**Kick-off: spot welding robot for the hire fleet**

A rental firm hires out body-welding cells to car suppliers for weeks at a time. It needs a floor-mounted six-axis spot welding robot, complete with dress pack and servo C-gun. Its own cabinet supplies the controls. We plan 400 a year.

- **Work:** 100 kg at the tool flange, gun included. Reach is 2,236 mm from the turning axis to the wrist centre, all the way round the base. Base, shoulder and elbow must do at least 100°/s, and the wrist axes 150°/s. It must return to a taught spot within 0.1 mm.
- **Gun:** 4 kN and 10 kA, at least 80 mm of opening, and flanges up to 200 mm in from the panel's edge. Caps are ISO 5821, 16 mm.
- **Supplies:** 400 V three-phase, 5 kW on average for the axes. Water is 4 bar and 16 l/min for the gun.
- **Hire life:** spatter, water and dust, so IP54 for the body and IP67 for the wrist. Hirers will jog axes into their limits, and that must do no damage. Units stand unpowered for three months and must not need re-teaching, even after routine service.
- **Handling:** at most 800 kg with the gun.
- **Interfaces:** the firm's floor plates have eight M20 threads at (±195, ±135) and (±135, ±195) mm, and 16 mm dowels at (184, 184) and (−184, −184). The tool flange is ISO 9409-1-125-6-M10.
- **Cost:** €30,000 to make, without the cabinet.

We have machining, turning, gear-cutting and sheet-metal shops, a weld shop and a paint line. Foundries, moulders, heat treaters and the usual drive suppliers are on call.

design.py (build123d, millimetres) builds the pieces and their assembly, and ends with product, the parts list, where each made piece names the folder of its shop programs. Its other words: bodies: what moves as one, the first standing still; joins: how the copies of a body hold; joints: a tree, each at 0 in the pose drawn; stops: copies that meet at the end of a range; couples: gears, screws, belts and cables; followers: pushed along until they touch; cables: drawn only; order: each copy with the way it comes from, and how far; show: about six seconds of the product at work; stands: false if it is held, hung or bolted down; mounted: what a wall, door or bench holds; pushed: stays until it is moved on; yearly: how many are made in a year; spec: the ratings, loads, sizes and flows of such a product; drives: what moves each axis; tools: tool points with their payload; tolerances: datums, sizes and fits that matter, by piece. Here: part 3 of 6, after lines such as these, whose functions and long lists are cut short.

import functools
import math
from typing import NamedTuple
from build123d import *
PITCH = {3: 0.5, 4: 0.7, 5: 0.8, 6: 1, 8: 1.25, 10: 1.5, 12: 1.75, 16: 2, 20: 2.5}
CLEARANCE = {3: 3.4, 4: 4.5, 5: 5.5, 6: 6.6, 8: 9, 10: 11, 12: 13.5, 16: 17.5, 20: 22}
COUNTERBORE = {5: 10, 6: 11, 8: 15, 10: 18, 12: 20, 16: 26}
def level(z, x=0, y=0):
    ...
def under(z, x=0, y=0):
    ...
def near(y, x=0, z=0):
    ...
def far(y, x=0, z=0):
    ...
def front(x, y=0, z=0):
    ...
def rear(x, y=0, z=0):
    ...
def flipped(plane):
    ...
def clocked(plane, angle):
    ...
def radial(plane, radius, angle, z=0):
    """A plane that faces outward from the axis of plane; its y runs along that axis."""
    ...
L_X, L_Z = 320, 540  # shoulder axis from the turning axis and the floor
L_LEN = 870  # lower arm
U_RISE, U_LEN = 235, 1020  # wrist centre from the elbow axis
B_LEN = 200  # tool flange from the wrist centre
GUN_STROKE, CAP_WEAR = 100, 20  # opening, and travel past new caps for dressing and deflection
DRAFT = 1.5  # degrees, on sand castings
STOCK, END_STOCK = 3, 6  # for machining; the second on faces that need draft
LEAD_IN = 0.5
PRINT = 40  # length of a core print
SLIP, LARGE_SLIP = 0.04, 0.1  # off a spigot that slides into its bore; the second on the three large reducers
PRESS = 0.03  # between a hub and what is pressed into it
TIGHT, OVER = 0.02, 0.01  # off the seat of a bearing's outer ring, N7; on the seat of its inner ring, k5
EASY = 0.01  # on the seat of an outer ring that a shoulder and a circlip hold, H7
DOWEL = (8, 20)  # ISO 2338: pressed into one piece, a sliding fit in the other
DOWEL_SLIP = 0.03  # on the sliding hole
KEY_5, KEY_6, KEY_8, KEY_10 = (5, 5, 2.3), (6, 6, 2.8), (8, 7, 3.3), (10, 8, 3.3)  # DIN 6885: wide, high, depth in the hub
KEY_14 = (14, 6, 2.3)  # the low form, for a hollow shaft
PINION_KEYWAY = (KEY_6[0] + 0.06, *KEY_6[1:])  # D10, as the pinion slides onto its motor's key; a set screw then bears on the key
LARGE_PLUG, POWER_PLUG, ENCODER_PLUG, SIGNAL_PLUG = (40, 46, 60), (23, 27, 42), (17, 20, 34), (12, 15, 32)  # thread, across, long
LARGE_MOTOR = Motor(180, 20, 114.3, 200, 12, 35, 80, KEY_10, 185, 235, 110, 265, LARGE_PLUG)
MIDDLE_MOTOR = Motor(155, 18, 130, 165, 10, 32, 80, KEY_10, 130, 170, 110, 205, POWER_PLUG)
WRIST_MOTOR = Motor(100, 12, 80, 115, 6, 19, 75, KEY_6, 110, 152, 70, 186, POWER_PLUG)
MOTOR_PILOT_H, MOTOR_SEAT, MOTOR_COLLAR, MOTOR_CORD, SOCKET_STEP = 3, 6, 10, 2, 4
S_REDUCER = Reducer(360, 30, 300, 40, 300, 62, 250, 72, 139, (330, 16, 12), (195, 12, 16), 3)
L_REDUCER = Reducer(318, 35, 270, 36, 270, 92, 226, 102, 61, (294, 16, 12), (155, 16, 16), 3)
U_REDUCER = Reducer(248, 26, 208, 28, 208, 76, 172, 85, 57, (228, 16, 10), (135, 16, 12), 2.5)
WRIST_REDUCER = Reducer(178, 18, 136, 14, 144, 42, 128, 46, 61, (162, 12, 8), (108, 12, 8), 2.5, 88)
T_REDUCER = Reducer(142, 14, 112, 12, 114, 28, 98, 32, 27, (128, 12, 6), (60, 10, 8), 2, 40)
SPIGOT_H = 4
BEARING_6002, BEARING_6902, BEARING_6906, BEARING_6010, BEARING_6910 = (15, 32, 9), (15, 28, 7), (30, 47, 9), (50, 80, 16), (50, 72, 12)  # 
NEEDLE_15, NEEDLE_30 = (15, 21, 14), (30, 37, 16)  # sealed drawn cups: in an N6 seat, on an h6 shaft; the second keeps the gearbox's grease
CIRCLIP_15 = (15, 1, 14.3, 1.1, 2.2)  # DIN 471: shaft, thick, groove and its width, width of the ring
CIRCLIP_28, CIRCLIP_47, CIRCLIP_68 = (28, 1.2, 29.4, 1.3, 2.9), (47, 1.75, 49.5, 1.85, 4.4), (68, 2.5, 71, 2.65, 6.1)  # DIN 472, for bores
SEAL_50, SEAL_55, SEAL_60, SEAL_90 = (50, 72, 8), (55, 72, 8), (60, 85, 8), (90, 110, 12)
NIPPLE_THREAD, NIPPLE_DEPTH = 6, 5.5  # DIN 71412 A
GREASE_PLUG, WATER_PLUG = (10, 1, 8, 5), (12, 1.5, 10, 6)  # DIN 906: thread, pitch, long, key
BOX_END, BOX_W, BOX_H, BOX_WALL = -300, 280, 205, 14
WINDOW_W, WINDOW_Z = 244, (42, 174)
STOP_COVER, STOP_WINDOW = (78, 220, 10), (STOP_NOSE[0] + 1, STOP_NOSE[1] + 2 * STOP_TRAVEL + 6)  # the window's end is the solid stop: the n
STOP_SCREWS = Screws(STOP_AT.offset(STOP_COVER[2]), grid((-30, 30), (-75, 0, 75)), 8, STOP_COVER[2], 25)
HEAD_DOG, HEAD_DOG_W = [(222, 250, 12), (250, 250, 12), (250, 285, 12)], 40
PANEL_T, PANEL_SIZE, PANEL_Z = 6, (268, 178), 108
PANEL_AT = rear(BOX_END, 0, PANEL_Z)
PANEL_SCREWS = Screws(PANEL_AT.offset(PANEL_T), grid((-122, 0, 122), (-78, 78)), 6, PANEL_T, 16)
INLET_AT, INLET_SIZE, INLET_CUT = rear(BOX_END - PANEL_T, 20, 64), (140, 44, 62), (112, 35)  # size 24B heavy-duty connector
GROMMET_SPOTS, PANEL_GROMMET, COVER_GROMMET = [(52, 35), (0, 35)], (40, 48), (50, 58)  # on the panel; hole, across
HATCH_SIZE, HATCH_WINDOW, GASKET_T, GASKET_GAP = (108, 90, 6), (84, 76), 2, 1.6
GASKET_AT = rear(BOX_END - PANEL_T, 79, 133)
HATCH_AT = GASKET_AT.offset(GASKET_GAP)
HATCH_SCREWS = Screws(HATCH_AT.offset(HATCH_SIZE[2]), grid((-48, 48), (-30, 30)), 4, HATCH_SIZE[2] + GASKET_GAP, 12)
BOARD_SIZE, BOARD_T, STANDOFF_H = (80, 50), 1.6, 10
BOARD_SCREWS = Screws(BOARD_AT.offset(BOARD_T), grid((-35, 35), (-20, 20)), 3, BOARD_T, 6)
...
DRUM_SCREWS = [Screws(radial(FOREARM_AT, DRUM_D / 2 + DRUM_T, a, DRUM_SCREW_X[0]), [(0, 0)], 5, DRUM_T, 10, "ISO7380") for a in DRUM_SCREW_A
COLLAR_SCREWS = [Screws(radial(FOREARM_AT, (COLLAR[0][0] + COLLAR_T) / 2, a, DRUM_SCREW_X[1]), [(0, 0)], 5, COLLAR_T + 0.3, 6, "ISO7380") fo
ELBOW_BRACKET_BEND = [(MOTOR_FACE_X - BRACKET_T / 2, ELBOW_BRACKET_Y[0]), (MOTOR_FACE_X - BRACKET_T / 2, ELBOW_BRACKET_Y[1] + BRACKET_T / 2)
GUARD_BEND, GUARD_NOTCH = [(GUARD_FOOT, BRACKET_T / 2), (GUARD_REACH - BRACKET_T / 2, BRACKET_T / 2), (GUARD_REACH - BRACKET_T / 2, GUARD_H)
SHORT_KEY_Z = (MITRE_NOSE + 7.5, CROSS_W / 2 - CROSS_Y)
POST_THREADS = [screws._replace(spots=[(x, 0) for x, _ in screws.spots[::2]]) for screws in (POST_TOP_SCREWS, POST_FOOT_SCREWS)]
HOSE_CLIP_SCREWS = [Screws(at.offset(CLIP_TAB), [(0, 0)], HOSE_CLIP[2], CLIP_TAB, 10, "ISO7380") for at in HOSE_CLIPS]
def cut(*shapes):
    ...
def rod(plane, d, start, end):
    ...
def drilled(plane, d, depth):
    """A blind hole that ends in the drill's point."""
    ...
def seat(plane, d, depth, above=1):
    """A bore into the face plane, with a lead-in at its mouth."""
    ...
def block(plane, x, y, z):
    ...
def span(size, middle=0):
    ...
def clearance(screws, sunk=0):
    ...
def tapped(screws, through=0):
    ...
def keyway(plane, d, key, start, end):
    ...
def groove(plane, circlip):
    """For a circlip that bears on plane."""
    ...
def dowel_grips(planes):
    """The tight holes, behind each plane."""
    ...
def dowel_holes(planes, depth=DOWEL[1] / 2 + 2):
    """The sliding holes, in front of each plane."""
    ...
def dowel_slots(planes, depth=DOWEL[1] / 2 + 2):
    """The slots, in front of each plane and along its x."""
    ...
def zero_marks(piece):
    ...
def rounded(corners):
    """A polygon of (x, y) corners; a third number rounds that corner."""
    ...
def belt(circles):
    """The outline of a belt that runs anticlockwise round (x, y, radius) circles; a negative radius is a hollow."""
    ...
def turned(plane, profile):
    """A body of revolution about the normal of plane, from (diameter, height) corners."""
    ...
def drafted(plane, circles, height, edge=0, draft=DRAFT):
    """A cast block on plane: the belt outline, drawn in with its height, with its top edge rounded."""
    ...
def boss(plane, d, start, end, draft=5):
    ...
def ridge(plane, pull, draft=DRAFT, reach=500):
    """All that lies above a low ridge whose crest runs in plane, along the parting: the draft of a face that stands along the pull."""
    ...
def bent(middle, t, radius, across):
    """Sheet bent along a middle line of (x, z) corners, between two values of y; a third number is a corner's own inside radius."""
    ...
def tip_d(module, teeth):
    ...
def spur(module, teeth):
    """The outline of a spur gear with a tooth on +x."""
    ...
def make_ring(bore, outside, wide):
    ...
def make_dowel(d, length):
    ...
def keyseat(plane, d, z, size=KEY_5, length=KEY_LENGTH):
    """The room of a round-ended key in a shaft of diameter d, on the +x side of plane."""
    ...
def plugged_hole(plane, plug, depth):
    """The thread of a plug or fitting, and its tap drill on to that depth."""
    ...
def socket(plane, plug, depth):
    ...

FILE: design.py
def make_frame(size, window, screws, corner):
    """A plate with a window in its middle."""
    with BuildPart() as frame:
        add(make_plate(size, screws))
        with BuildSketch():
            RectangleRounded(*window, corner)
        extrude(amount=size[2], mode=Mode.SUBTRACT)
    return frame.part


def make_stop_cover():
    return make_frame(STOP_COVER, STOP_WINDOW, STOP_SCREWS, 0.5)


def make_hatch_gasket():
    return make_frame((*HATCH_SIZE[:2], GASKET_T), HATCH_WINDOW, HATCH_SCREWS, 2)


def make_battery_hatch():
    with BuildPart() as hatch:
        add(make_plate(HATCH_SIZE, HATCH_SCREWS))
        cut(*[tapped(screws.within(HATCH_AT), HATCH_SIZE[2]) for screws in HATCH_THREADS])
    return hatch.part


def make_loop_bracket():
    with BuildPart() as bracket:
        add(bent(LOOP_BEND, BRACKET_T, BRACKET_BEND, span(WINDOW_W)))
        extrude(rounded(LOOP_BRACKET), BOX_H, mode=Mode.INTERSECT)
        cut(clearance(LOOP_BRACKET_SCREWS), *[tapped(screws, BRACKET_T) for screws in LOOP_SCREWS])
    return bracket.part


def make_connector_panel():
    with BuildPart() as panel:
        with BuildSketch():
            RectangleRounded(*PANEL_SIZE, 8)
            with Locations(tuple(PANEL_AT.to_local_coords(INLET_AT.origin))[:2]):
                RectangleRounded(*INLET_CUT, 3, mode=Mode.SUBTRACT)
            with Locations(tuple(PANEL_AT.to_local_coords(GASKET_AT.origin))[:2]):
                RectangleRounded(*HATCH_WINDOW, 2, mode=Mode.SUBTRACT)
            with Locations(*GROMMET_SPOTS):
                Circle(PANEL_GROMMET[0] / 2, mode=Mode.SUBTRACT)
        extrude(amount=PANEL_T)
        cut(clearance(PANEL_SCREWS.within(PANEL_AT)))
        cut(*[tapped(screws.within(PANEL_AT), PANEL_T) for screws in PANEL_THREADS])
    return panel.part


def make_board():
    with BuildPart() as board:
        with BuildSketch():
            RectangleRounded(*BOARD_SIZE, 3)
            with Locations(*BOARD_SCREWS.spots):
                Circle(1.6, mode=Mode.SUBTRACT)
        extrude(amount=BOARD_T)
    return board.part

def make_utility_bracket():
    with BuildPart() as bracket:
        add(bent(UTILITY_BEND, BRACKET_T, BRACKET_BEND, (0, 260)))
        extrude(front(-10) * rounded([(z, back, 6 * (back > 0)) for back, z in UTILITY_WEB]), UTILITY_FOOT + 20, mode=Mode.INTERSECT)
        cut(clearance(UTILITY_SCREWS.within(UTILITY_AT)), clearance(WELD_INLET_SCREWS.within(UTILITY_AT)))
        cut([rod(Plane(UTILITY_AT.location.inverse() * plane.location), UNION[0], -BRACKET_T, 0) for plane in UNIONS])
    return bracket.part


# ---------------------------------------------------------------- turning head


@functools.cache
def head_skin():
    with BuildPart() as skin:
        extrude(level(HEAD_TOP + END_STOCK) * belt(HEAD_PAD), HEAD_RIM[1] - HEAD_TOP - 20)
        cut(ridge(level(HEAD_TOP + END_STOCK), (0, 1, 0), 1.1))
        add(turned(Plane.XY, HEAD_DISC))
        cut([block(radial(Plane.XY, RIM_FLAT, angle), span(80), (0, HEAD_TOP), (0, 10)) for angle in (*SHELF_ANGLES, MARK_ANGLE)])
        add([drafted(near(0), SHOULDER, -y, edge) for y, edge in zip(SHOULDER_Y, SHOULDER_EDGE)])
        add([drafted(near(0), SLING_LUG, y, 6, 5) for y in (-24, 24)] + [drafted(near(0), HEAD_DOG, y) for y in span(HEAD_DOG_W)])
        add(drafted(near(0), BUFFER_LUG, -BUFFER_LUG_Y, 4))
        for side in (1, -1):
            loft([near(side * y, x, z) * Face(Wire.make_circle(r)) for y, x, z, r in BUTTRESS])
        add([boss(near(0, L_X, L_Z), L_BOSS_D, -SHOULDER_Y[0] - 2, STOCK - L_FACE_Y), boss(far(0, L_X, L_Z), L_MOTOR_BOSS_D, SHOULDER_Y[1] - 2, L_MOTOR_Y + STOCK)])
    return skin.part


def drive_room(plane, unit, motor, face, wall, seat):
    """The cored room between a reducer's face and its motor's seat, along the normal of plane."""
    room, pilot = unit.pilot_d - 2 * STOCK, motor.pilot - 2 * STOCK
    return turned(plane, [(0, face - PRINT), (room - 3, face - PRINT), (room, face - STOCK), (room - 4, wall, 8), (pilot, wall), (pilot - 4, seat + PRINT), (0, seat + PRINT)])


@functools.cache
def head_room():
    with BuildPart() as room:
        add(turned(Plane.XY, HEAD_RECESS))
        add([drafted(near(0), SHOULDER_ROOM, -y, 6) for y in SHOULDER_ROOM_Y])
        for side in (1, -1):
            loft([near(side * y) * belt([(x, z, r), (mouth, SHOULDER_ROOM[0][1], wide)]) for y, x, z, r, mouth, wide in BUTTRESS_ROOM], ruled=True)
        add(drive_room(far(0, L_X, L_Z), L_REDUCER, LARGE_MOTOR, L_FACE_Y, L_WALL_Y, L_MOTOR_Y))
    return room.part


def make_turning_head():
    with BuildPart() as head:
        add(head_skin())
        cut(head_room())
        split(bisect_by=level(HEAD_RIM[0]))
        cut(block(Plane.XY, (-HEAD_D, PAD_END + 3), span(HEAD_D), (HEAD_TOP, HEAD_TOP + 10)))
        cut(rod(L_AT, L_BOSS_D + 10, 0, STOCK), rod(L_MOTOR_AT, L_MOTOR_BOSS_D + 10, 0, STOCK))
        cut(seat(L_AT, L_REDUCER.pilot_d, L_REDUCER.pilot_h + 1), seat(L_MOTOR_AT, LARGE_MOTOR.pilot, MOTOR_SEAT), seat(under(HEAD_RECESS[5][1]), S_REDUCER.out_d, HEAD_SEAT_Z - HEAD_RECESS[5][1]))
        cut(clearance(S_OUT_BOLTS, HEAD_TOP - S_BOLT_SEAT), tapped(L_CASE_BOLTS), tapped(L_MOTOR_SCREWS), tapped(PEDESTAL_SCREWS), tapped(TOWER_SCREWS))
        cut(dowel_grips([level(HEAD_TOP, *spot) for spot in PEDESTAL_DOWELS]), dowel_slots([S_DOWEL_AT]), tapped(HARNESS_CLIP_SCREW), zero_marks("Turning head"))
        cut(rod(SLING_HOLES[0][0], SLING_FACE, 0, 10), [drilled(*hole) for hole in SLING_HOLES])
        cut([rod(plane, NIPPLE_THREAD, L_WALL_Y - L_MOTOR_Y - 1, 0) for plane in L_GREASE], plugged_hole(BUFFER_AT, BUFFER_STUD, BUFFER_HOLE)[0], drilled(BUFFER_AT, BUFFER[2] - PITCH[BUFFER[2]], BUFFER_HOLE), rod(BUFFER_AT, BUFFER_FACE, 0, BUFFER[1]))
        cut(*[tapped(screws) for screws in RIM_SCREWS])
    return head.part


@functools.cache
def pedestal_skin():
    low = HEAD_TOP - STOCK
    with BuildPart() as skin:
        add([drafted(level(low), PEDESTAL_FOOT, PEDESTAL_FLANGE - low, 3), turned(Plane.XY, PEDESTAL_DRUM), drafted(level(low + 4), TOWER, TOWER_TOP + STOCK - low - 4)])
        split(bisect_by=Plane(rear(PAD_END, 0, low).location * Rot(DRAFT, 0, 0)))
    return skin.part


@functools.cache
def pedestal_room():
    low, top = HEAD_TOP - STOCK, TOWER_TOP + PRINT / 2
    with BuildPart() as room:
        add(turned(Plane.XY, [(0, low - PRINT), (GEAR_ROOM_D - 2, low - PRINT), (GEAR_ROOM_D + 2, low), (GEAR_ROOM_D - 1, GEAR_ROOM_TOP, 4), (TUBE_D - 6, GEAR_ROOM_TOP), (TUBE_D - 7, DRUM_TOP - 2), (TUBE_D - 9, DRUM_TOP + 8), (0, DRUM_TOP + 8)]))
        add(turned(level(0, -S_OFFSET), [(0, low - PRINT), (PINION_ROOM_D + 2, low - PRINT), (PINION_ROOM_D + 6, low), (PINION_ROOM_D, TOWER_TOP + STOCK), (PINION_ROOM_D - 3, top), (0, top)]))
    return room.part


def make_motor_pedestal():
    with BuildPart() as pedestal:
        add(pedestal_skin())
        cut(pedestal_room())
        add(block(Plane.XY, span(HEAD_D + 20), span(HEAD_D), (HEAD_TOP, TOWER_TOP)), mode=Mode.INTERSECT)
        cut(seat(S_MOTOR_AT, MIDDLE_MOTOR.pilot, MOTOR_SEAT), rod(level(TUBE_SEAT), TUBE_FLANGE[0] + 2, 0, TOWER_TOP - TUBE_SEAT), rod(Plane.XY, TUBE_PASSAGE, HEAD_TOP, TUBE_SEAT))
        cut(clearance(PEDESTAL_SCREWS, 4), clearance(TOWER_SCREWS, 25), tapped(S_MOTOR_SCREWS), tapped(TUBE_SCREWS, TUBE_SEAT - GEAR_ROOM_TOP))
        cut(dowel_holes([level(HEAD_TOP, *PEDESTAL_DOWELS[0])], PEDESTAL_FLANGE - HEAD_TOP), dowel_slots([PEDESTAL_SLOT_AT], PEDESTAL_FLANGE - HEAD_TOP))
        cut([rod(plane, NIPPLE_THREAD, -12, 1) for plane in S_GREASE], plugged_hole(PEDESTAL_PLUG, GREASE_PLUG, PEDESTAL_WALL))
    return pedestal.part


def make_cable_tube():
    with BuildPart() as tube:
        add(turned(Plane.XY, TUBE_PROFILE))
        cut(clearance(TUBE_SCREWS), rod(level(TUBE_Z[0] + BELL_GROOVE[1]), BELL_GROOVE[0], 0, BELL_GROOVE[2]))
    return tube.part


def bell_mouth_profile():
    """From the tube's end, and without the waist behind its barb."""
    (bore, flange, thick, flare), (groove, start, wide) = BELL_MOUTH, BELL_GROOVE
    barb, end = groove - 0.2, start + wide - 0.2
    return [(bore, -thick, flare), (flange, -thick), (flange, 0), (barb, 0), (barb, start + 1), (barb - 1.4, end), (bore + 1.6, end), (bore, end - 1)]


def make_bell_mouth():
    with BuildPart() as bush:
        add(turned(Plane.XY, bell_mouth_profile()))
        cut(make_ring(TUBE_BORE - 0.1, BELL_GROOVE[0], BELL_GROOVE[1] + 0.1).solid())
    return bush.part


def gear_blank(module, teeth, wide, bore, hub=None):
    """Corners of a gear's turned blank, with lead-ins to its bore; hub: across, long."""
    tip, end = tip_d(module, teeth), wide + (hub[1] if hub else 0)
    outside = [(hub[0], wide), (hub[0], end)] if hub else []
    return [(bore, LEAD_IN), (bore + 2 * LEAD_IN, 0), (tip, 0), (tip, wide), *outside, (bore + 2 * LEAD_IN, end), (bore, end - LEAD_IN)]


def gear(module, teeth, wide, blank):
    """The blank with its teeth cut."""
    with BuildPart() as wheel:
        add(turned(Plane.XY, blank))
        extrude(Face(Wire.make_circle(tip_d(module, teeth)), [spur(module, teeth).outer_wire()]), wide, mode=Mode.SUBTRACT)
    return wheel.part


def centre_gear_blank():
    return gear_blank(S_MODULE, S_GEAR_TEETH, S_GEAR_W, S_INPUT[1] + 8)


def make_centre_gear():
    with BuildPart() as wheel:
        add(gear(S_MODULE, S_GEAR_TEETH, S_GEAR_W, centre_gear_blank()))
        cut(clearance(S_GEAR_SCREWS.within(level(S_GEAR_Z)), 7))
    return wheel.part


def s_pinion_blank():
    wide, (recess, deep) = S_GEAR_W + 2, S_PINION_RECESS
    blank = gear_blank(S_MODULE, S_PINION_TEETH, wide, MIDDLE_MOTOR.shaft, (S_PINION_HUB, TOWER_TOP - MOTOR_COLLAR - S_PINION_Z - wide))
    return [(MIDDLE_MOTOR.shaft, deep), (recess, deep), (recess, 0), *blank[2:]]


def make_s_pinion():
    with BuildPart() as pinion:
        add(gear(S_MODULE, S_PINION_TEETH, S_GEAR_W + 2, s_pinion_blank()))
        cut(keyway(Plane.XY, MIDDLE_MOTOR.shaft, MIDDLE_MOTOR.key, 0, TOWER_TOP))
    return pinion.part


def end_plate_profile():
    bore, across, thick = END_PLATE
    return [(bore, 0), (across, 0), (across, thick - 1), (across - 2, thick), (bore, thick)]


def make_end_plate():
    with BuildPart() as plate:
        add(turned(Plane.XY, end_plate_profile()))
    return plate.part


def saddle_bend(d):
    side, foot, top = (d + SADDLE_T) / 2, d / 2 + SADDLE_FOOT, d - SQUEEZE + SADDLE_T / 2
    return [(-foot, SADDLE_T / 2), (-side, SADDLE_T / 2), (-side, top, d / 2 - 0.01), (side, top, d / 2 - 0.01), (side, SADDLE_T / 2), (foot, SADDLE_T / 2)]


def make_saddle(d):
    with BuildPart() as saddle:
        add(bent(saddle_bend(d), SADDLE_T, SADDLE_T, span(SADDLE_W)))
        cut(clearance(saddle_screws(Plane.XY, d)))
    return saddle.part


def make_shelf():
    """On the head's rim: x outward, y along the rim, z up."""
    with BuildPart() as shelf:
        add(bent(SHELF_BEND, BRACKET_T, BRACKET_BEND, span(SHELF_LEG[0])))
        extrude(level(SHELF_Z) * rounded([(out, along, r) for along, out, r in SHELF]), -BRACKET_T)
        cut(clearance(SHELF_SCREWS), tapped(saddle_screws(SHELF_CLAMP_AT, CONDUIT_D), BRACKET_T))
    return shelf.part


def make_plate(size, screws, corner=4):
    with BuildPart() as plate:
        with BuildSketch():
            RectangleRounded(*size[:2], corner)
            with Locations(*screws.spots):
                Circle(CLEARANCE[screws.d] / 2, mode=Mode.SUBTRACT)
        extrude(amount=size[2])
    return plate.part


def make_zero_mark_plate():
    with BuildPart() as plate:
        add(make_plate(MARK_SIZE, MARK_SCREWS))
        with BuildSketch(level(0, 0, -MARK_SIZE[1] / 2)):
            RegularPolygon(MARK_NOTCH, 4)
        extrude(amount=MARK_SIZE[2], mode=Mode.SUBTRACT)
    return plate.part


# ---------------------------------------------------------------- lower arm


def arm_outline(y, shoulder, elbow, ahead, behind):
    with BuildSketch() as outline:
        Circle(shoulder)
        with Locations((0, L_LEN)):
            Circle(elbow)
        Polygon((behind - ARM_TAPER[1], 0), (ahead + ARM_TAPER[0], 0), (ahead - 2, L_LEN), (behind + 2, L_LEN), align=None)
        fillet([v for v in outline.vertices() if 5 < v.Y < L_LEN / 2], ARM_BLEND[0])
        fillet([v for v in outline.vertices() if L_LEN / 2 < v.Y < L_LEN - 5], ARM_BLEND[1])
    return near(y) * outline.face()


@functools.cache
def arm_skin():
    with BuildPart() as skin:
        loft([arm_outline(*row) for row in ARM_OUTER])
        loft([arm_outline(*row) for row in ARM_INNER])
        add([turned(far(0), L_SKIRT), turned(far(0, 0, L_LEN), U_SKIRT)])
        add([drafted(near(ARM_PARTING), lug, way * LUG_H, 10, 5) for lug in (STOP_DOG, HARNESS_LUG) for way in (1, -1)])
        cut(turned(far(0), L_SKIRT_ROOM), turned(far(0, 0, L_LEN), U_SKIRT_ROOM))
        add(rod(front(0, ARM_PARTING), GATE_PAD_D, ARM_OUTER[0][1] - 8, ARM_OUTER[0][1] + 1))
    return skin.part


def arm_prints():
    return [turned(near(ARM_FACE_Y, 0, z), [(0, -30), (d, -30), (d, 0), (d - 4, PRINT), (0, PRINT)]) for z, d in ((0, L_OPENING), (L_LEN, U_OPENING))]


@functools.cache
def arm_room():
    middle, size, (start, end) = ARM_SHANK_ROOM
    with BuildPart() as room:
        loft([arm_outline(*row) for row in ARM_ROOM])
        with BuildSketch(level(start, *middle)):
            RectangleRounded(*size)
        extrude(amount=end - start)
        add(arm_prints())
    return room.part


def make_lower_arm():
    with BuildPart() as arm:
        add(arm_skin())
        cut(arm_room())
        cut(seat(far(L_SEAT_Y + ARM_SEAT_DEPTH), L_REDUCER.out_d, ARM_SEAT_DEPTH), seat(far(U_SEAT_Y + ARM_SEAT_DEPTH, 0, L_LEN), U_REDUCER.out_d, ARM_SEAT_DEPTH))
        cut(dowel_slots([flipped(at) for at in ARM_DOWELS]), zero_marks("Lower arm"), rod(BUFFER_FLAT_AT, BUFFER_FLAT, -10, 0))
        for bolts, unit in ((L_OUT_BOLTS, L_REDUCER), (U_OUT_BOLTS, U_REDUCER)):
            outer, inner = bolt_land(unit)
            cut(clearance(bolts), turned(bolts.seat, [(inner, 0), (outer, 0), (outer, 5), (inner, 5)]))
        cut(*[plugged_hole(plane, GREASE_PLUG, DRAIN_DEPTH) + [rod(plane, GREASE_PLUG[0], 0, 5)] for plane in DRAIN_PLUGS])
        cut(*[tapped(screws) for screws in ARM_FACE_SCREWS])
    return arm.part


def bolt_land(unit):
    circle, _, thread = unit.out_holes
    return circle + COUNTERBORE[thread], circle - COUNTERBORE[thread]


def make_cover(outline, screws, grommet):
    with BuildPart() as cover:
        with BuildSketch():
            add(outline)
            with Locations(*screws.spots):
                Circle(CLEARANCE[screws.d] / 2, mode=Mode.SUBTRACT)
            with Locations(grommet):
                Circle(COVER_GROMMET[0] / 2, mode=Mode.SUBTRACT)
        extrude(amount=COVER_T)
    return cover.part


def make_shoulder_cover():
    return make_cover(belt(SHOULDER_COVER), SHOULDER_COVER_SCREWS, SHOULDER_GROMMET)


def make_elbow_cover():
    return make_cover(Face(Wire.make_circle(ELBOW_COVER_D / 2)), ELBOW_COVER_SCREWS, (ELBOW_GROMMET[0], ELBOW_GROMMET[1] - L_LEN))


def make_clamp_plate():
    with BuildPart() as plate:
        with BuildSketch():
            RectangleRounded(*CLAMP_PLATE, 8)
        extrude(amount=-CLAMP_T)
        cut(clearance(CLAMP_PLATE_SCREWS), tapped(saddle_screws(Plane.XY, CONDUIT_D), CLAMP_T))
    return plate.part


# ---------------------------------------------------------------- elbow housing and forearm


@functools.cache
def elbow_skin():
    with BuildPart() as skin:
        extrude(FOREARM_AT.offset(SHIELD_BACK) * belt(SHIELD), SHIELD_X - SHIELD_BACK)
        cut(ridge(rear(SHIELD_BACK + 1), (0, 1, 0)), ridge(front(SHIELD_X), (0, 1, 0)))
        add(rod(FOREARM_AT, DRUM_D + 2 * STOCK, SHIELD_BACK + 12, ELBOW_FRONT + END_STOCK))
        extrude(FOREARM_AT.offset(GEARBOX_X - END_STOCK) * belt(GEARBOX), SHIELD_X - GEARBOX_X)
        add([drafted(near(0), ELBOW_HUB, -y, ELBOW_EDGE) for y in ELBOW_Y])
        for haunch in (ELBOW_HAUNCH, ELBOW_NEAR_HAUNCH):
            loft([near(y) * belt([(ELBOW_HAUNCH_X, z, r), (ELBOW_HAUNCH_X, ELBOW_HAUNCH_TOP, r)]) for y, z, r in haunch], ruled=True)
        add([boss(near(0), U_BOSS_D, -ELBOW_Y[0] - 9, STOCK - U_FACE_Y, 3), boss(far(0), U_MOTOR_BOSS_D, ELBOW_Y[1] - 2, U_MOTOR_Y + STOCK)])
        add(drafted(GUARD_AT.offset(-8), [(*spot, 14) for spot in GUARD_SCREWS.spots], 8 + STOCK, draft=5))
    return skin.part


@functools.cache
def elbow_room():
    with BuildPart() as room:
        extrude(FOREARM_AT.offset(GEARBOX_X - PRINT) * belt(WRIST_GEAR_ROOM), GEAR_ROOM_END - GEARBOX_X + PRINT)
        add([rod(FOREARM_AT, BEARING_6010[1] - 10, GEARBOX_X, ELBOW_FRONT + PRINT), drive_room(far(0), U_REDUCER, MIDDLE_MOTOR, U_FACE_Y, U_WALL_Y, U_MOTOR_Y)])
        add([drafted(near(0), ELBOW_POCKET, -y, 5) for y in (ELBOW_POCKET_Y, ELBOW_Y[1] + PRINT)] + [drafted(near(0), ELBOW_HOLLOW, -y, 4) for y in (ELBOW_POCKET_Y + 2, 10)])
        add([drafted(near(0), ELBOW_SUMP, y, 8) for y in span(2 * ELBOW_SUMP_Y)])
    return room.part


def make_elbow_housing():
    y, z, d = CABLE_PORT
    with BuildPart() as housing:
        add(elbow_skin())
        cut(elbow_room())
        cut(rod(FOREARM_AT, 2 * DRUM_D, ELBOW_FRONT, ELBOW_FRONT + 10), turned(FOREARM_AT, [(DRUM_D, SHIELD_X), (DRUM_D + 20, SHIELD_X), (DRUM_D + 20, ELBOW_FRONT), (DRUM_D, ELBOW_FRONT)]))
        cut(block(Plane.XY, (GEARBOX_X - 10, GEARBOX_X), span(DRUM_D), (GEARBOX_LOW, 2 * U_RISE)))
        cut(rod(U_AT, U_BOSS_D + 10, 0, STOCK), rod(U_MOTOR_AT, U_MOTOR_BOSS_D + 10, 0, STOCK))
        extrude(GUARD_AT * belt([(*spot, 16) for spot in GUARD_SCREWS.spots]), STOCK, mode=Mode.SUBTRACT)
        cut(seat(U_AT, U_REDUCER.pilot_d, U_REDUCER.pilot_h + 1), seat(U_MOTOR_AT, MIDDLE_MOTOR.pilot, MOTOR_SEAT), seat(FOREARM_AT.offset(ELBOW_FRONT), R_SEAT_D, ELBOW_FRONT - R_BEARING_X))
        cut(rod(front(0, y, U_RISE + z), d, SHIELD_BACK, ELBOW_FRONT), *[plugged_hole(plane, GREASE_PLUG, GEARBOX_WALL) for plane in GEARBOX_PLUGS])
        cut(*[tapped(screws) for screws in (U_CASE_BOLTS, U_MOTOR_SCREWS, FOREARM_BOLTS, PLATE_SCREWS, GUARD_SCREWS, *DRUM_SCREWS)], zero_marks("Elbow housing"))
        cut([rod(plane, PLATE_DOWEL[0] - PRESS, 0, PLATE_DOWEL[1] / 2 + 2) for plane in PLATE_DOWEL_PLANES], [rod(plane, NIPPLE_THREAD, U_WALL_Y - U_MOTOR_Y - 1, 0) for plane in U_GREASE])
    return housing.part

def make_motor_plate():
    with BuildPart() as plate:
        extrude(FOREARM_AT.offset(MOTOR_FACE_X) * rounded(MOTOR_PLATE), GEARBOX_X - MOTOR_FACE_X)
        for axis, at in WRIST_MOTOR_AT.items():
            cut(seat(at, WRIST_MOTOR.pilot, MOTOR_PILOT_H + 1), rod(at, PINION_PASSAGE, MOTOR_FACE_X - GEARBOX_X, 0), tapped(WRIST_MOTOR_SCREWS[axis]))
        cut(seat(FOREARM_AT.offset(GEARBOX_X), BEARING_6902[1] + EASY, GEARBOX_X - T_BEARING_X + T_FLOAT), seat(flipped(FOREARM_AT.offset(MOTOR_FACE_X)), PLATE_CAP[0], GEARBOX_X - MOTOR_FACE_X))
        cut(groove(T_BORE_CLIP_AT, CIRCLIP_28))
        cut(clearance(PLATE_SCREWS, 8), tapped(ELBOW_BRACKET_SCREWS, GEARBOX_X - MOTOR_FACE_X), [rod(plane, PLATE_DOWEL[0] + DOWEL_SLIP, MOTOR_FACE_X - GEARBOX_X, 0) for plane in PLATE_DOWEL_PLANES])
    return plate.part


def pinion_blank(axis):
    return gear_blank(WRIST_MODULE, PINION_TEETH, GEAR_W, WRIST_MOTOR.shaft, PINION_HUB[axis])


def make_wrist_pinion(axis):
    with BuildPart() as pinion:
        add(gear(WRIST_MODULE, PINION_TEETH, GEAR_W, pinion_blank(axis)))
        cut(keyway(Plane.XY, WRIST_MOTOR.shaft, PINION_KEYWAY, 0, GEAR_W + PINION_HUB[axis][1]), rod(PINION_SET_SCREW.seat, PINION_SET_SCREW.d, -PINION_SET_SCREW.length - 1, 2))
    return pinion.part


def shaft_gear_bore(axis):
    return SHAFT_D[axis] + JOURNAL_OVER[axis][0] - PRESS


def shaft_gear_blank(axis):
    bore, (lip, hub, thick) = shaft_gear_bore(axis), B_GEAR_LIP
    blank = gear_blank(WRIST_MODULE, SHAFT_GEAR_TEETH, GEAR_W, bore)
    return blank[:4] + [(hub, GEAR_W), (hub, GEAR_W + thick), (lip, GEAR_W + thick), (lip, GEAR_W), (bore, GEAR_W)] if axis == "B" else blank


def make_shaft_gear(axis):
    with BuildPart() as wheel:
        add(gear(WRIST_MODULE, SHAFT_GEAR_TEETH, GEAR_W, shaft_gear_blank(axis)))
        cut(keyway(Plane.XY, SHAFT_D[axis], KEY_5, 0, 2 * GEAR_W))
    return wheel.part


def make_cross_gear():
    """Pressed onto its shaft, over a key; it comes off by two threads for a puller."""
    with BuildPart() as wheel:
        add(gear(WRIST_MODULE, CROSS_TEETH, CROSS_W, gear_blank(WRIST_MODULE, CROSS_TEETH, CROSS_W, CROSS_BORE)))
        cut(keyway(Plane.XY, SHAFT_D["T"], KEY_5, 0, CROSS_W), tapped(PULLER_HOLES, CROSS_W))
    return wheel.part


def shaft_profile(axis):
    """One of the three concentric shafts, along z from its rear end."""
    (start, end), (outside, bore), (first, last) = SHAFT_X[axis], SHAFT_STOCK[axis], (SHAFT_D[axis] + over for over in JOURNAL_OVER[axis])
    length, body = end - start, []
    if bore:
        back, ahead = JOURNALS[axis]
        body = [(first, back), (outside, back), (outside, length - ahead), (last, length - ahead)]
    return [(bore, 0), (first - 2 * LEAD_IN, 0), (first, LEAD_IN), *body, (last, length - LEAD_IN), (last - 2 * LEAD_IN, length), (bore, length)]


def clip_planes():
    return [(level if way > 0 else under)(x - SHAFT_X["T"][0]) for x, way in T_CLIPS]


def needle_seat(axis):
    """Its mouth, diameter and depth; the cups in the B shaft lie under the face that carries the thrust bearing."""
    if axis == "R":
        return under(0), NEEDLE_30[1] - TIGHT, NEEDLE_30[2]
    return level(SHAFT_X[axis][1] - SHAFT_X[axis][0]), NEEDLE_15[1] - TIGHT, NEEDLE_SPAN + NEEDLE_15[2] + LEAD_IN


def shaft_keys(axis):
    """Place along the shaft, size and length of each."""
    keys = [(x, KEY_5, KEY_LENGTH) for x in KEY_X[axis]] + [(R_KEY_X, KEY_14, R_KEY_LENGTH)] * (axis == "R")
    return [(x - SHAFT_X[axis][0], size, length) for x, size, length in keys]


def make_drive_shaft(axis):
    with BuildPart() as shaft:
        add(turned(Plane.XY, shaft_profile(axis)))
        cut([groove(plane, CIRCLIP_15) for plane in clip_planes()] if axis == "T" else seat(*needle_seat(axis)))
        cut([keyseat(Plane.XY, SHAFT_D[axis], *key) for key in shaft_keys(axis)])
    return shaft.part


def thrust_spacer_profile():
    bore, across, recess, deep = THRUST_SPACER
    return [(bore, 0), (across, 0), (across, SPACER_W), (recess, SPACER_W), (recess, SPACER_W - deep), (bore, SPACER_W - deep)]


def make_thrust_spacer():
    with BuildPart() as spacer:
        add(turned(Plane.XY, thrust_spacer_profile()))
    return spacer.part


def needle_spacer_profile():
    bore, across, long = NEEDLE_SPACER
    return [(bore, 0), (across - 2 * LEAD_IN, 0), (across, LEAD_IN), (across, long - LEAD_IN), (across - 2 * LEAD_IN, long), (bore, long)]


def make_needle_spacer():
    with BuildPart() as spacer:
        add(turned(Plane.XY, needle_spacer_profile()))
    return spacer.part


def seal_sleeve_profile():
    bore, track, wide = SEAL_SLEEVE
    return [(bore, 0), (track, 0), (track, wide - 2), (track - 1.5, wide), (bore, wide)]


def make_seal_sleeve():
    with BuildPart() as sleeve:
        add(turned(Plane.XY, seal_sleeve_profile()))
    return sleeve.part


def make_forearm():
    """Along z, which is measured from the elbow axis."""
    pilot = R_SEAT_D - SLIP
    with BuildPart() as forearm:
        add(turned(Plane.XY, FOREARM))
        cut(turned(Plane.XY, FOREARM_ROOM))
        add(rod(Plane.XY, 2 * DRUM_D, ELBOW_FRONT - FOREARM_SPIGOT, FOREARM_END), mode=Mode.INTERSECT)
        cut(turned(Plane.XY, [(pilot, 0), (DRUM_D, 0), (DRUM_D, ELBOW_FRONT), (pilot, ELBOW_FRONT)]), rod(Plane.XY, SEAL_55[1], 0, SEAL_55_X + SEAL_55[2]))
        cut(seat(level(FOREARM_END), WRIST_REDUCER.flange_d + 2, FOREARM_END - R_FACE_X), seat(level(R_FACE_X), WRIST_REDUCER.pilot_d, WRIST_REDUCER.pilot_h + 1))
        for bolts in (FOREARM_BOLTS.within(FOREARM_AT), R_CASE_BOLTS.within(FOREARM_AT)):
            cut(clearance(bolts), turned(bolts.seat, [(BOLT_SHOULDER_D, 0), (DRUM_D, 0), (DRUM_D, 10), (BOLT_SHOULDER_D, 10)]))
        cut(seat(level(R_SEAL_X + SEAL_55[2]), *SEAL_55[1:]), plugged_hole(Plane(FOREARM_AT.location.inverse() * R_INLET.location), GREASE_PLUG, R_WALL), zero_marks("Forearm"))
    return forearm.part


def make_drum_half():
    """Along z like the forearm, on the +x side."""
    with BuildPart() as half:
        with BuildSketch(Plane.XZ.rotated((0, 0, DRUM_GAP / 2 - 90))):
            with Locations((DRUM_D / 2, DRUM_X[0])):
                Rectangle(DRUM_T, DRUM_X[1] - DRUM_X[0], align=Align.MIN)
        revolve(axis=Axis.Z, revolution_arc=180 - DRUM_GAP)
        for angle in DRUM_SCREW_ANGLES[:4]:
            cut([rod(radial(Plane.XY, DRUM_D / 2, angle, z), d, -1, DRUM_T + 1) for z, d in zip(DRUM_SCREW_X, (CLEARANCE[5], CLINCH_NUT[0]))])
    return half.part


def make_drum_collar():
    with BuildPart() as collar:
        revolve(bent([(d / 2, *rest) for d, *rest in COLLAR], COLLAR_T, 0, (0, 1)).faces().sort_by(Axis.Y)[0], Axis.Z)
        cut([rod(screws.within(FOREARM_AT).seat, CLEARANCE[5], -COLLAR_T - 1, 1) for screws in COLLAR_SCREWS])
    return collar.part


def make_elbow_bracket():
    """In the plane of its bend: x forward, z across the robot, y down."""
    with BuildPart() as bracket:
        add(bent(ELBOW_BRACKET_BEND, BRACKET_T, BRACKET_BEND, (-2 * U_RISE, 0)))
        extrude(rounded([(x, -z, r) for x, z, r in ELBOW_BRACKET]), ELBOW_BRACKET_Y[1] - 1, mode=Mode.INTERSECT)
        cut(clearance(ELBOW_BRACKET_SCREWS.within(far(0))), clearance(JUNCTION_SCREWS.within(far(0))), tapped(saddle_screws(ELBOW_CLAMP, CONDUIT_D).within(far(0)), BRACKET_T))
    return bracket.part


def make_motor_guard():
    with BuildPart() as guard:
        add(bent(GUARD_BEND, BRACKET_T, BRACKET_BEND, GUARD_SPAN[::2]))
        cut(block(Plane.XY, (0, GUARD_REACH), GUARD_SPAN[:2], (0, GUARD_NOTCH)), clearance(GUARD_SCREWS.within(GUARD_AT)))
    return guard.part


# ---------------------------------------------------------------- wrist


@functools.cache
def neck_skin():
    with BuildPart() as skin:
        for x, wide, high in NECK_SECTIONS:
            with BuildSketch(front(x)):
                Ellipse(wide, high)
        loft()
        loft([front(x) * belt([(share * y, share * z, share * r) for y, z, r in NECK_HAUNCH]) for x, share in NECK_HAUNCH_X], ruled=True)
        hub = NECK_HALF + STOCK
        add(turned(far(0), [(0, -hub), (2 * NECK_HUB_R - 3, -hub), (2 * NECK_HUB_R, 0), (2 * NECK_HUB_R - 3, hub), (0, hub)]))
        add([drafted(near(0), NECK_BOSS, way * LUG_H, 10, 5) for way in (1, -1)])
        add(drafted(near(0), NECK_PAD, -NECK_PAD_Y - STOCK, draft=2))
    return skin.part


@functools.cache
def neck_room():
    with BuildPart() as room:
        add([turned(front(0), NECK_ROOM), turned(far(0), NECK_GEAR_ROOM)])
    return room.part


def make_wrist_neck():
    with BuildPart() as neck:
        add(neck_skin())
        cut(neck_room())
        add(block(Plane.XY, (NECK_REAR, B_LEN), (-B_LEN, NECK_PAD_Y), span(B_LEN)), mode=Mode.INTERSECT)
        cut(rod(near(-NECK_HALF), 2 * NECK_HUB_R + 8, 0, STOCK), rod(far(NECK_HALF), 2 * NECK_HUB_R + 8, 0, STOCK))
        cut(seat(rear(NECK_REAR), WRIST_REDUCER.spigot, SPIGOT_H + 1), seat(far(NECK_HALF), WRIST_REDUCER.spigot, 12), seat(near(-NECK_HALF), BEARING_6910[1] - TIGHT, NECK_HALF + CHEEK_BEARING_Y))
        cut(rod(front(0), NECK_CAP[0], NECK_CAP_X, NECK_HUB_R), rod(front(0), BEARING_6906[1] + EASY, B_BEARING_X, 0))
        cut(seat(rear(NECK_REAR + SPIGOT_H + 1), SEAL_60[1], NECK_SEAL_AT.origin.X - NECK_REAR - SPIGOT_H - 1), *[plugged_hole(at, GREASE_PLUG, depth) for at, depth in NECK_PLUGS])
        cut(groove(B_BORE_CLIP_AT, CIRCLIP_47), groove(NECK_CLIP_AT, CIRCLIP_68), zero_marks("Wrist neck"))
        cut(*[tapped(screws) for screws in (R_OUT_BOLTS, B_OUT_BOLTS, CARRIER_SCREWS)])
    return neck.part


def make_cable_carrier():
    with BuildPart() as carrier:
        extrude(far(NECK_PAD_Y) * rounded(CARRIER + [(x, -z, r) for x, z, r in CARRIER[::-1]]), CARRIER_T)
        cut(clearance(CARRIER_SCREWS), clearance(GUIDE_RING_SCREWS), tapped(DRUM_CLAMP_SCREWS, CARRIER_T))
    return carrier.part


def make_guide_ring():
    """Open where the carrier spans it."""
    with BuildPart() as ring:
        add(GUIDE_RING_AT.location * make_ring(*GUIDE_RING))
        split(bisect_by=near(NECK_PAD_Y))
        cut(tapped(GUIDE_RING_SCREWS), tapped(SKID_SCREWS))
    return ring.part


def make_ring_skid():
    with BuildPart() as skid:
        add(block(Plane.XY, span(SKID_SIZE[0]), span(SKID_SIZE[1]), (0, SKID_SIZE[2])))
        cut(clearance(SKID_SCREWS.within(SKID_AT), SKID_SUNK))
    return skid.part


@functools.cache
def wrist_skin():
    wide = CHEEK_OUT + END_STOCK
    with BuildPart() as skin:
        extrude(near(wide) * belt(CHEEK), 2 * wide)
        add(turned(front(0), T_HOUSING))
        with BuildPart(mode=Mode.SUBTRACT):
            extrude(near(2 * CHEEK_IN) * rounded(FORK_GAP + [(x, -z) for x, z in FORK_GAP[-2:0:-1]]), 4 * CHEEK_IN)
            lean = CHEEK_R * math.tan(math.radians(DRAFT))
            extrude(front(-B_LEN) * rounded([(CHEEK_IN, 0), (CHEEK_IN + lean, 100), (-CHEEK_IN - lean, 100), (-CHEEK_IN, 0), (-CHEEK_IN - lean, -100), (CHEEK_IN + lean, -100)]), 2 * B_LEN, mode=Mode.INTERSECT)
    return skin.part


@functools.cache
def wrist_room():
    end = CHEEK_OUT + END_STOCK + PRINT
    with BuildPart() as room:
        add([turned(front(0), T_ROOM), *(rod(clocked(near(0, x), 20), SLEEVE_D - 2 * STOCK, start, -CROSS_FLOOR + 5) for x, start in ((0, -CHEEK_OUT), (CROSS_X, 0)))])
        extrude(near(CROSS_FLOOR - STOCK) * belt([(x, 0, CROSS_ROOM_R - STOCK) for x in (0, CROSS_X)]), end + CROSS_FLOOR - STOCK)
        add([rod(far(0), WRIST_REDUCER.body_d - 2 * STOCK, CHEEK_IN, end), rod(far(0), WRIST_REDUCER.flange_d - 4, CHEEK_OUT - WRIST_REDUCER.flange_t + STOCK, end)])
    return room.part


def cross_pocket():
    return near(CROSS_FLOOR) * belt([(x, 0, CROSS_ROOM_R) for x in (0, CROSS_X)])


def make_wrist_body():
    shoulder = far(CHEEK_OUT - WRIST_REDUCER.flange_t)
    with BuildPart() as body:
        add(wrist_skin())
        cut(wrist_room())
        add(block(Plane.XY, (-B_LEN, T_HOUSING_END), span(2 * CHEEK_OUT), span(2 * B_LEN)), mode=Mode.INTERSECT)
        extrude(cross_pocket(), CHEEK_OUT + CROSS_FLOOR, mode=Mode.SUBTRACT)
        for x in (0, CROSS_X):
            cut(rod(near(SLEEVE_FLANGE[1], x), SLEEVE_FLANGE[0] + 1, 0, 11), seat(near(SLEEVE_FLANGE[1], x), SLEEVE_D, -SLEEVE_FLANGE[1] - MITRE_NOSE))
        cut(rod(shoulder, WRIST_REDUCER.flange_d + 2, 0, 20), seat(shoulder, WRIST_REDUCER.body_d, shoulder.origin.Y - CHEEK_IN + 1))
        cut(seat(front(T_HOUSING_END), T_RECESS, T_HOUSING_END - T_FACE_X), seat(T_AT, T_REDUCER.pilot_d, T_REDUCER.pilot_h + 1))
        cut(*[tapped(screws) for screws in (B_CASE_BOLTS, T_CASE_BOLTS, *SLEEVE_SCREWS, NEAR_CAP_SCREWS, GUIDE_SCREWS)], zero_marks("Wrist body"))
        cut(*[plugged_hole(at, GREASE_PLUG, depth) for at, depth in WRIST_PLUGS])
    return body.part


def sleeve_profile():
    """A sleeve for two 6002 bearings; z is the distance from the middle plane of the wrist. On the bend axis its nose runs in the neck."""
    nose, end, race, wide, journal, pilot = -SLEEVE_NOSE, -CROSS_FLOOR, BEARING_6002[1] + EASY, BEARING_6002[2], BEARING_6910[0] + OVER, SLEEVE_D - SLIP
    flange, shoulder = SLEEVE_FLANGE[0], -SLEEVE_FLANGE[1]
    return [(race + 1, nose), (journal - 2, nose), (journal, nose + 2), (journal, CHEEK_IN), (pilot, CHEEK_IN + 1), (pilot, shoulder), (flange, shoulder), (flange, end - 1), (flange - 2, end),
            (race + 1, end), (race, end - LEAD_IN), (race, end - wide), (SLEEVE_BORE, end - wide), (SLEEVE_BORE, nose + wide), (race, nose + wide), (race, nose + LEAD_IN)]


def make_bearing_sleeve():
    with BuildPart() as sleeve:
        add(turned(Plane.XY, sleeve_profile()))
        cut(clearance(SLEEVE_SCREWS[0].within(near(0)), 8))
    return sleeve.part


def short_shaft_profile():
    d, wide = BEARING_6002[0] + OVER, BEARING_6002[2]
    a, b, end = wide - SLEEVE_NOSE, -CROSS_FLOOR - wide, SHORT_SHAFT_END
    return [(0, MITRE_NOSE), (d - 1, MITRE_NOSE), (d, MITRE_NOSE + LEAD_IN), (d, a), (SHORT_SHAFT_COLLAR, a), (SHORT_SHAFT_COLLAR, b), (d, b), (d, end - LEAD_IN), (d - 1, end), (0, end)]


def make_short_shaft():
    with BuildPart() as shaft:
        add(turned(Plane.XY, short_shaft_profile()))
        cut([keyseat(Plane.XY, BEARING_6002[0], z) for z in SHORT_KEY_Z], groove(level(CROSS_W - CROSS_Y), CIRCLIP_15))
    return shaft.part


@functools.cache
def near_cap_skin():
    """z is the distance from the middle plane of the wrist, for both caps."""
    with BuildPart() as skin:
        add([drafted(level(CHEEK_OUT - STOCK), CHEEK, CAP_T + STOCK, 3, 3), turned(Plane.XY, DOME)])
    return skin.part


def make_near_cap():
    with BuildPart() as cap:
        add(near_cap_skin())
        cut(turned(Plane.XY, DOME_ROOM))
        split(bisect_by=level(CHEEK_OUT))
        cut(clearance(NEAR_CAP_SCREWS.within(near(0)), 20), rod(level(0, CAP_NIPPLE_X), NIPPLE_THREAD, CHEEK_OUT, -DOME_Y))
    return cap.part


def make_far_cap():
    with BuildPart() as cap:
        add(turned(Plane.XY, FAR_CAP))
        cut(turned(Plane.XY, FAR_CAP_ROOM))
        split(bisect_by=level(CHEEK_OUT))
        cut(seat(under(CHEEK_OUT), WRIST_REDUCER.pilot_d, WRIST_REDUCER.pilot_h + 1), clearance(B_CASE_BOLTS.within(far(0)), 20), rod(Plane.XY, NIPPLE_THREAD, CHEEK_OUT, -DOME_Y))
        cut(Pos(0, 0, CHEEK_OUT) * make_ring(WRIST_REDUCER.flange_d + 1, 2 * CHEEK_OUT, CAP_RELIEF).solid())
    return cap.part


def make_cable_guide():
    with BuildPart() as guide:
        extrude(near(CHEEK_OUT) * rounded(GUIDE), -BRACKET_T)
        cut(rod(far(0), 2 * CHEEK_R + 6, CHEEK_OUT, -DOME_Y), clearance(GUIDE_SCREWS), tapped(saddle_screws(GUIDE_CLAMP, WRIST_CABLE_D), BRACKET_T))
    return guide.part


def flange_profile():
    recess, floor, pilot = FLANGE_RECESS[0], B_LEN - FLANGE_RECESS[1], T_OUT_X + SPIGOT_H + 1
    return [(T_REDUCER.spigot + 1, T_OUT_X), (FLANGE_HUB, T_OUT_X), (FLANGE_HUB, FLANGE_RIM_X), (FLANGE_D, FLANGE_RIM_X), (FLANGE_D, B_LEN - 1), (FLANGE_D - 2, B_LEN),
            (recess + 1, B_LEN), (recess, B_LEN - LEAD_IN), (recess, floor), (0, floor), (0, pilot), (T_REDUCER.spigot, pilot), (T_REDUCER.spigot, T_OUT_X + LEAD_IN)]


def make_tool_flange():
    """ISO 9409-1-125-6-M10; z from the wrist centre."""
    with BuildPart() as flange:
        add(turned(Plane.XY, flange_profile()))
        cut(clearance(T_OUT_BOLTS.within(front(0)), 10), tapped(FLANGE_BOLTS.within(front(0))), rod(level(B_LEN, *FLANGE_DOWEL_AT), FLANGE_DOWEL[0], -FLANGE_DOWEL[1] / 2 - 2, 0), zero_marks("Tool flange"))
        cut(rod(Plane.XY, GREASE_PLUG[0], T_OUT_X, B_LEN))
    return flange.part

# ---------------------------------------------------------------- cable flange and gun


def make_upper_plate():
    with BuildPart() as plate:
        extrude(front(B_LEN) * rounded(FLANGE_PLATE), UPPER_PLATE_T)
        cut(clearance(FLANGE_BOLTS), clearance(POST_TOP_SCREWS, 9), rod(front(B_LEN), CENTRING_SEAT, 0, UPPER_PLATE_T), rod(front(B_LEN, *FLANGE_DOWEL_AT), FLANGE_DOWEL[0] - PRESS, 0, UPPER_PLATE_T))
        cut(dowel_holes(POST_DOWELS[:2], UPPER_PLATE_T))
    return plate.part


def centring_profile():
    outside, bore, wide = CENTRING_RING
    return [(bore, 0), (outside - 1, 0), (outside - SLIP, LEAD_IN), (outside - SLIP, wide - LEAD_IN), (outside - 1, wide), (bore, wide)]


def make_centring_ring():
    with BuildPart() as ring:
        add(turned(Plane.XY, centring_profile()))
    return ring.part


def post_outline():
    return front(B_LEN + UPPER_PLATE_T, POST_Y) * rounded([(sy * POST_SIZE[0] / 2, sz * POST_SIZE[1] / 2, POST_CORNER) for sy, sz in ((1, 1), (-1, 1), (-1, -1), (1, -1))])


def post_dowels():
    return [at.shift_origin((at.origin.X, POST_Y, 0)) for at in POST_DOWELS[::2]]


def make_post():
    """Its edges are round, as the cable winds over them."""
    with BuildPart() as post:
        extrude(post_outline(), POST_END - B_LEN - UPPER_PLATE_T)
        cut(*[tapped(screws) for screws in POST_THREADS], dowel_grips(post_dowels()))
    return post.part


def make_lower_plate():
    with BuildPart() as plate:
        extrude(front(POST_END) * rounded(FLANGE_PLATE), GUN_X - POST_END)
        cut(clearance(POST_FOOT_SCREWS, 9), clearance(MOUNT_SCREWS), tapped(saddle_screws(TOOL_CLAMP, WRIST_CABLE_D, 12)), dowel_holes(POST_DOWELS[2:] + MOUNT_DOWELS, GUN_X - POST_END))
    return plate.part


def make_gun_mount():
    with BuildPart() as mount:
        add(block(front(GUN_X), span(MOUNT_SIZE[0]), span(MOUNT_SIZE[1]), (0, MOUNT_SIZE[2])))
        cut(*[tapped(screws) for screws in (MOUNT_SCREWS, *SIDE_TOP_SCREWS)], dowel_grips(MOUNT_DOWELS + SIDE_TOP_DOWELS))
    return mount.part


def make_side_plate():
    """Lies flat: y is the gun's z, and z its thickness."""
    with BuildPart() as plate:
        with BuildSketch():
            add(rounded(SIDE_PLATE))
            with Locations(*SIDE_TOP_SPOTS, *SIDE_SPOTS, *TRANSFORMER_SPOTS):
                Circle(CLEARANCE[10] / 2, mode=Mode.SUBTRACT)
            with Locations(*SIDE_TOP_PINS, *SIDE_PINS):
                Circle((DOWEL[0] + DOWEL_SLIP) / 2, mode=Mode.SUBTRACT)
        extrude(amount=SIDE_T)
        cut([block(Plane.XY, (0, SIDE_STEP_X), span(2 * B_LEN), z) for z in ((0, SIDE_STEP), (SIDE_T - SIDE_STEP, SIDE_T))])
    return plate.part


def make_gun_cheek(far_side):
    """Lies flat like a side plate. The bolts of the actuator mount pass through the far cheek into the near one."""
    at = near(GUN_HALF if far_side else GUN_CHEEK_T - GUN_HALF)
    with BuildPart() as cheek:
        with BuildSketch():
            add(rounded(GUN_CHEEK))
            with Locations(*SIDE_SPOTS):
                Circle(10 / 2, mode=Mode.SUBTRACT)
            with Locations(*C_BOLT_SPOTS):
                Circle(C_BUSH[1] / 2, mode=Mode.SUBTRACT)
            with Locations(*SIDE_PINS):
                Circle((DOWEL[0] - PRESS) / 2, mode=Mode.SUBTRACT)
        extrude(amount=GUN_CHEEK_T)
        if far_side:
            cut(clearance(TONGUE_BOLTS.within(at), TONGUE_SUNK))
        else:
            cut(tapped(TONGUE_BOLTS.within(at)), dowel_holes([level(0, dowel.origin.X, dowel.origin.Z) for dowel in TONGUE_DOWELS]))
    return cheek.part


def make_actuator_mount():
    with BuildPart() as mount:
        add(block(Plane.XY, ACTUATOR_MOUNT_X, span(ACTUATOR_MOUNT_W), ACTUATOR_MOUNT_Z))
        add(block(Plane.XY, ACTUATOR_MOUNT_X, span(2 * (GUN_HALF - GUN_CHEEK_T)), (ACTUATOR_MOUNT_Z[1], TONGUE_END)))
        cut(seat(rear(ACTUATOR_X, 0, GUN_Z), GUIDE_D, GUIDE_SEAT), rod(front(0, 0, GUN_Z), GUIDE_D + 2, ACTUATOR_X + GUIDE_SEAT, GUIDE_END))
        cut(tapped(ACTUATOR_SCREWS), tapped(TRACK_SCREWS), clearance(TONGUE_BOLTS), dowel_grips(TONGUE_DOWELS), tapped(INSPECTION_SCREWS), rod(near(0, INSPECTION_AT.origin.X, GREASE_PORT_Z), GREASE_PORT, 0, ACTUATOR_MOUNT_W))
    return mount.part


def make_shunt_track():
    start, (under_side, track, top) = ACTUATOR_MOUNT_X[1], TRACK_Z
    with BuildPart() as shield:
        add([block(Plane.XY, (start, end), span(TRACK_W), (under_side, z)) for end, z in ((TRACK_END, track), (start + TRACK_FOOT, top))])
        cut(clearance(TRACK_SCREWS, TRACK_SUNK))
    return shield.part


def make_actuator():
    """Servo motor, encoder, roller screw and guide in one case."""
    axis, half, neck = front(0, 0, GUN_Z), ACTUATOR_SIDE / 2, ACTUATOR_X - ACTUATOR_FLANGE
    with BuildPart() as case:
        with BuildSketch(axis.offset(ACTUATOR_BODY)):
            RegularPolygon(half - 4, 8, major_radius=False, rotation=22.5)
            with PolarLocations(half - 4, 4):
                with GridLocations(1, 24, 1, 2):
                    Rectangle(5, 8, mode=Mode.SUBTRACT)
        extrude(amount=neck - ACTUATOR_BODY)
        with BuildSketch(axis.offset(neck)):
            RegularPolygon(half - 3, 8, major_radius=False, rotation=22.5)
        extrude(amount=ACTUATOR_FLANGE)
        with BuildSketch(axis.offset(ACTUATOR_X)):
            RectangleRounded(ACTUATOR_SIDE, ACTUATOR_SIDE, 8)
        extrude(amount=-ACTUATOR_SCREWS.grip)
        with BuildSketch(axis.offset(ACTUATOR_CAP[0])):
            RectangleRounded(ACTUATOR_CAP[1], ACTUATOR_CAP[1], 20)
        extrude(amount=ACTUATOR_BODY - ACTUATOR_CAP[0])
        add(rod(axis, GUIDE_D - SLIP, ACTUATOR_X, GUIDE_END))
        for x in ACTUATOR_SEAMS:
            with BuildSketch(axis.offset(x)):
                Rectangle(ACTUATOR_SIDE, ACTUATOR_SIDE)
                if x < ACTUATOR_BODY:
                    RectangleRounded(ACTUATOR_CAP[1] - 2 * SEAM[1], ACTUATOR_CAP[1] - 2 * SEAM[1], 20 - SEAM[1], mode=Mode.SUBTRACT)
                else:
                    Circle(GUIDE_D / 2 - SEAM[1], mode=Mode.SUBTRACT)
            extrude(amount=SEAM[0], mode=Mode.SUBTRACT)
        add([socket(at, plug, 8) for at, plug in zip(ACTUATOR_SOCKETS, (POWER_PLUG, ENCODER_PLUG))])
        cut(rod(axis, ROD_D + 0.1, ACTUATOR_X, GUIDE_END), block(axis, span(ROD_D + 6.1), span(ROD_D + 6.1), (ROD_START - GUN_STROKE - 1, ROD_START + 21 + CAP_WEAR)), clearance(ACTUATOR_SCREWS))
    return case.part


def make_actuator_rod():
    """Its square end keeps it from turning."""
    axis = front(0, 0, GUN_Z)
    with BuildPart() as ram:
        add([rod(axis, ROD_D, ROD_START, ROD_FACE), block(axis, span(ROD_D + 6), span(ROD_D + 6), (ROD_START, ROD_START + 20))])
        with BuildSketch(axis.offset(ROD_FACE)):
            RectangleRounded(*ROD_FLANGE[:2], ROD_CORNER)
        extrude(amount=-ROD_FLANGE[2])
        add(axis.offset(ROD_FACE - 2).location * make_dowel(ROD_PILOT[0] - SLIP, ROD_PILOT[1] + 2))
        cut([rod(at, SLEEVE_HOLE, 0, SLEEVE_SUNK) for at in SLEEVE_SEATS], [rod(at, HOLDER_SCREWS.d, -ROD_FLANGE[2], 0) for at in SLEEVE_SEATS])
    return ram.part


def make_transformer():
    (start, end), wide, top = TERMINAL_BOX
    with BuildPart() as transformer:
        add(block(Plane.XY, TRANSFORMER_X, span(2 * GUN_HALF), TRANSFORMER_Z))
        add(block(Plane.XY, (start, end), span(wide), (TRANSFORMER_Z[1] - 20, top)))
        add([socket(GUN_SOCKETS[0], WELD_SOCKET, 2), socket(THERMOSTAT_SOCKET, SIGNAL_PLUG, 2)])
        cut(*[tapped(screws) for screws in (*TRANSFORMER_SCREWS, BUS_SCREWS, MANIFOLD_SCREWS)])
    return transformer.part


def make_bus_bar(middle, *holes):
    with BuildPart() as bar:
        add(bent(middle, BUS_T, BUS_BEND, span(BUS_W)))
        cut(*holes)
    return bar.part


def make_moving_bus():
    return make_bus_bar(MOVING_BUS, clearance(BUS_SCREWS), tapped(SHUNT_TOP_SCREWS, BUS_T))


def make_fixed_bus():
    return make_bus_bar(FIXED_BUS, clearance(BUS_SCREWS), clearance(C_BUS_SCREWS))


def make_c_arm():
    """Its nose is slit, and two screws draw it shut on the fixed holder."""
    saw, x, z = SLIT_SAW
    with BuildPart() as arm:
        extrude(near(C_ARM_T / 2) * rounded(C_ARM), C_ARM_T)
        cut([rod(near(0, *spot), C_BUSH[1], -C_ARM_T, C_ARM_T) for spot in C_BOLT_SPOTS], [rod(near(0, *spot), d, -C_ARM_T, C_ARM_T) for *spot, d in (HOSE_HOLE, SLING_HOLE)])
        cut(seat(under(NOSE_Z, FIXED_X), *FIXED_SHANK), *[tapped(screws) for screws in HOSE_CLIP_SCREWS])
        extrude(near(SLIT / 2) * belt([(x, z, saw / 2), (x, FIXED_END, saw / 2)]), SLIT, mode=Mode.SUBTRACT)
        cut(tapped(C_BUS_SCREWS), clearance(NOSE_SCREWS._replace(grip=NOSE_SCREWS.grip - SLIT), NOSE_SUNK), tapped(NOSE_SCREWS, C_ARM_T / 2))
    return arm.part


def make_insulator():
    with BuildPart() as plate:
        with BuildSketch():
            add(rounded(INSULATOR))
            with Locations(*C_BOLT_SPOTS):
                Circle(C_BUSH[1] / 2 + 0.25, mode=Mode.SUBTRACT)
        extrude(amount=GUN_HALF - GUN_CHEEK_T - C_ARM_T / 2)
    return plate.part


def bush_profile():
    bore, shank, flange = C_BUSH
    return [(bore, 1 - GUN_HALF), (shank - 1, 1 - GUN_HALF), (shank - SLIP, 2 - GUN_HALF), (shank - SLIP, 0), (flange, 0), (flange, C_WASHER_T), (bore, C_WASHER_T)]


def make_insulating_bush():
    with BuildPart() as bush:
        add(turned(Plane.XY, bush_profile()))
    return bush.part


def fixed_holder_profile():
    shank, end = FIXED_SHANK[0] - SLIP, NOSE_Z + FIXED_SHANK[1]
    return [(0, FIXED_END), (FIXED_HOLDER_D - 4, FIXED_END), (FIXED_HOLDER_D, FIXED_END + 2), (FIXED_HOLDER_D, NOSE_Z - FIXED_BLEND[1]), (shank, NOSE_Z - FIXED_BLEND[0]), (shank, end - 1), (shank - 2, end), (0, end)]


def water_ways(gland, length, ports):
    """The feed room behind a gland, the return way in front of it, and a port into each."""
    ways = [rod(gland, GLAND[0], -FEED_ROOM, 0), rod(gland, WATER_WAY, 0, length)]
    return ways + [hole for port in ports for hole in plugged_hole(port, FITTING, abs(port.origin.Y) - PORT_END)]
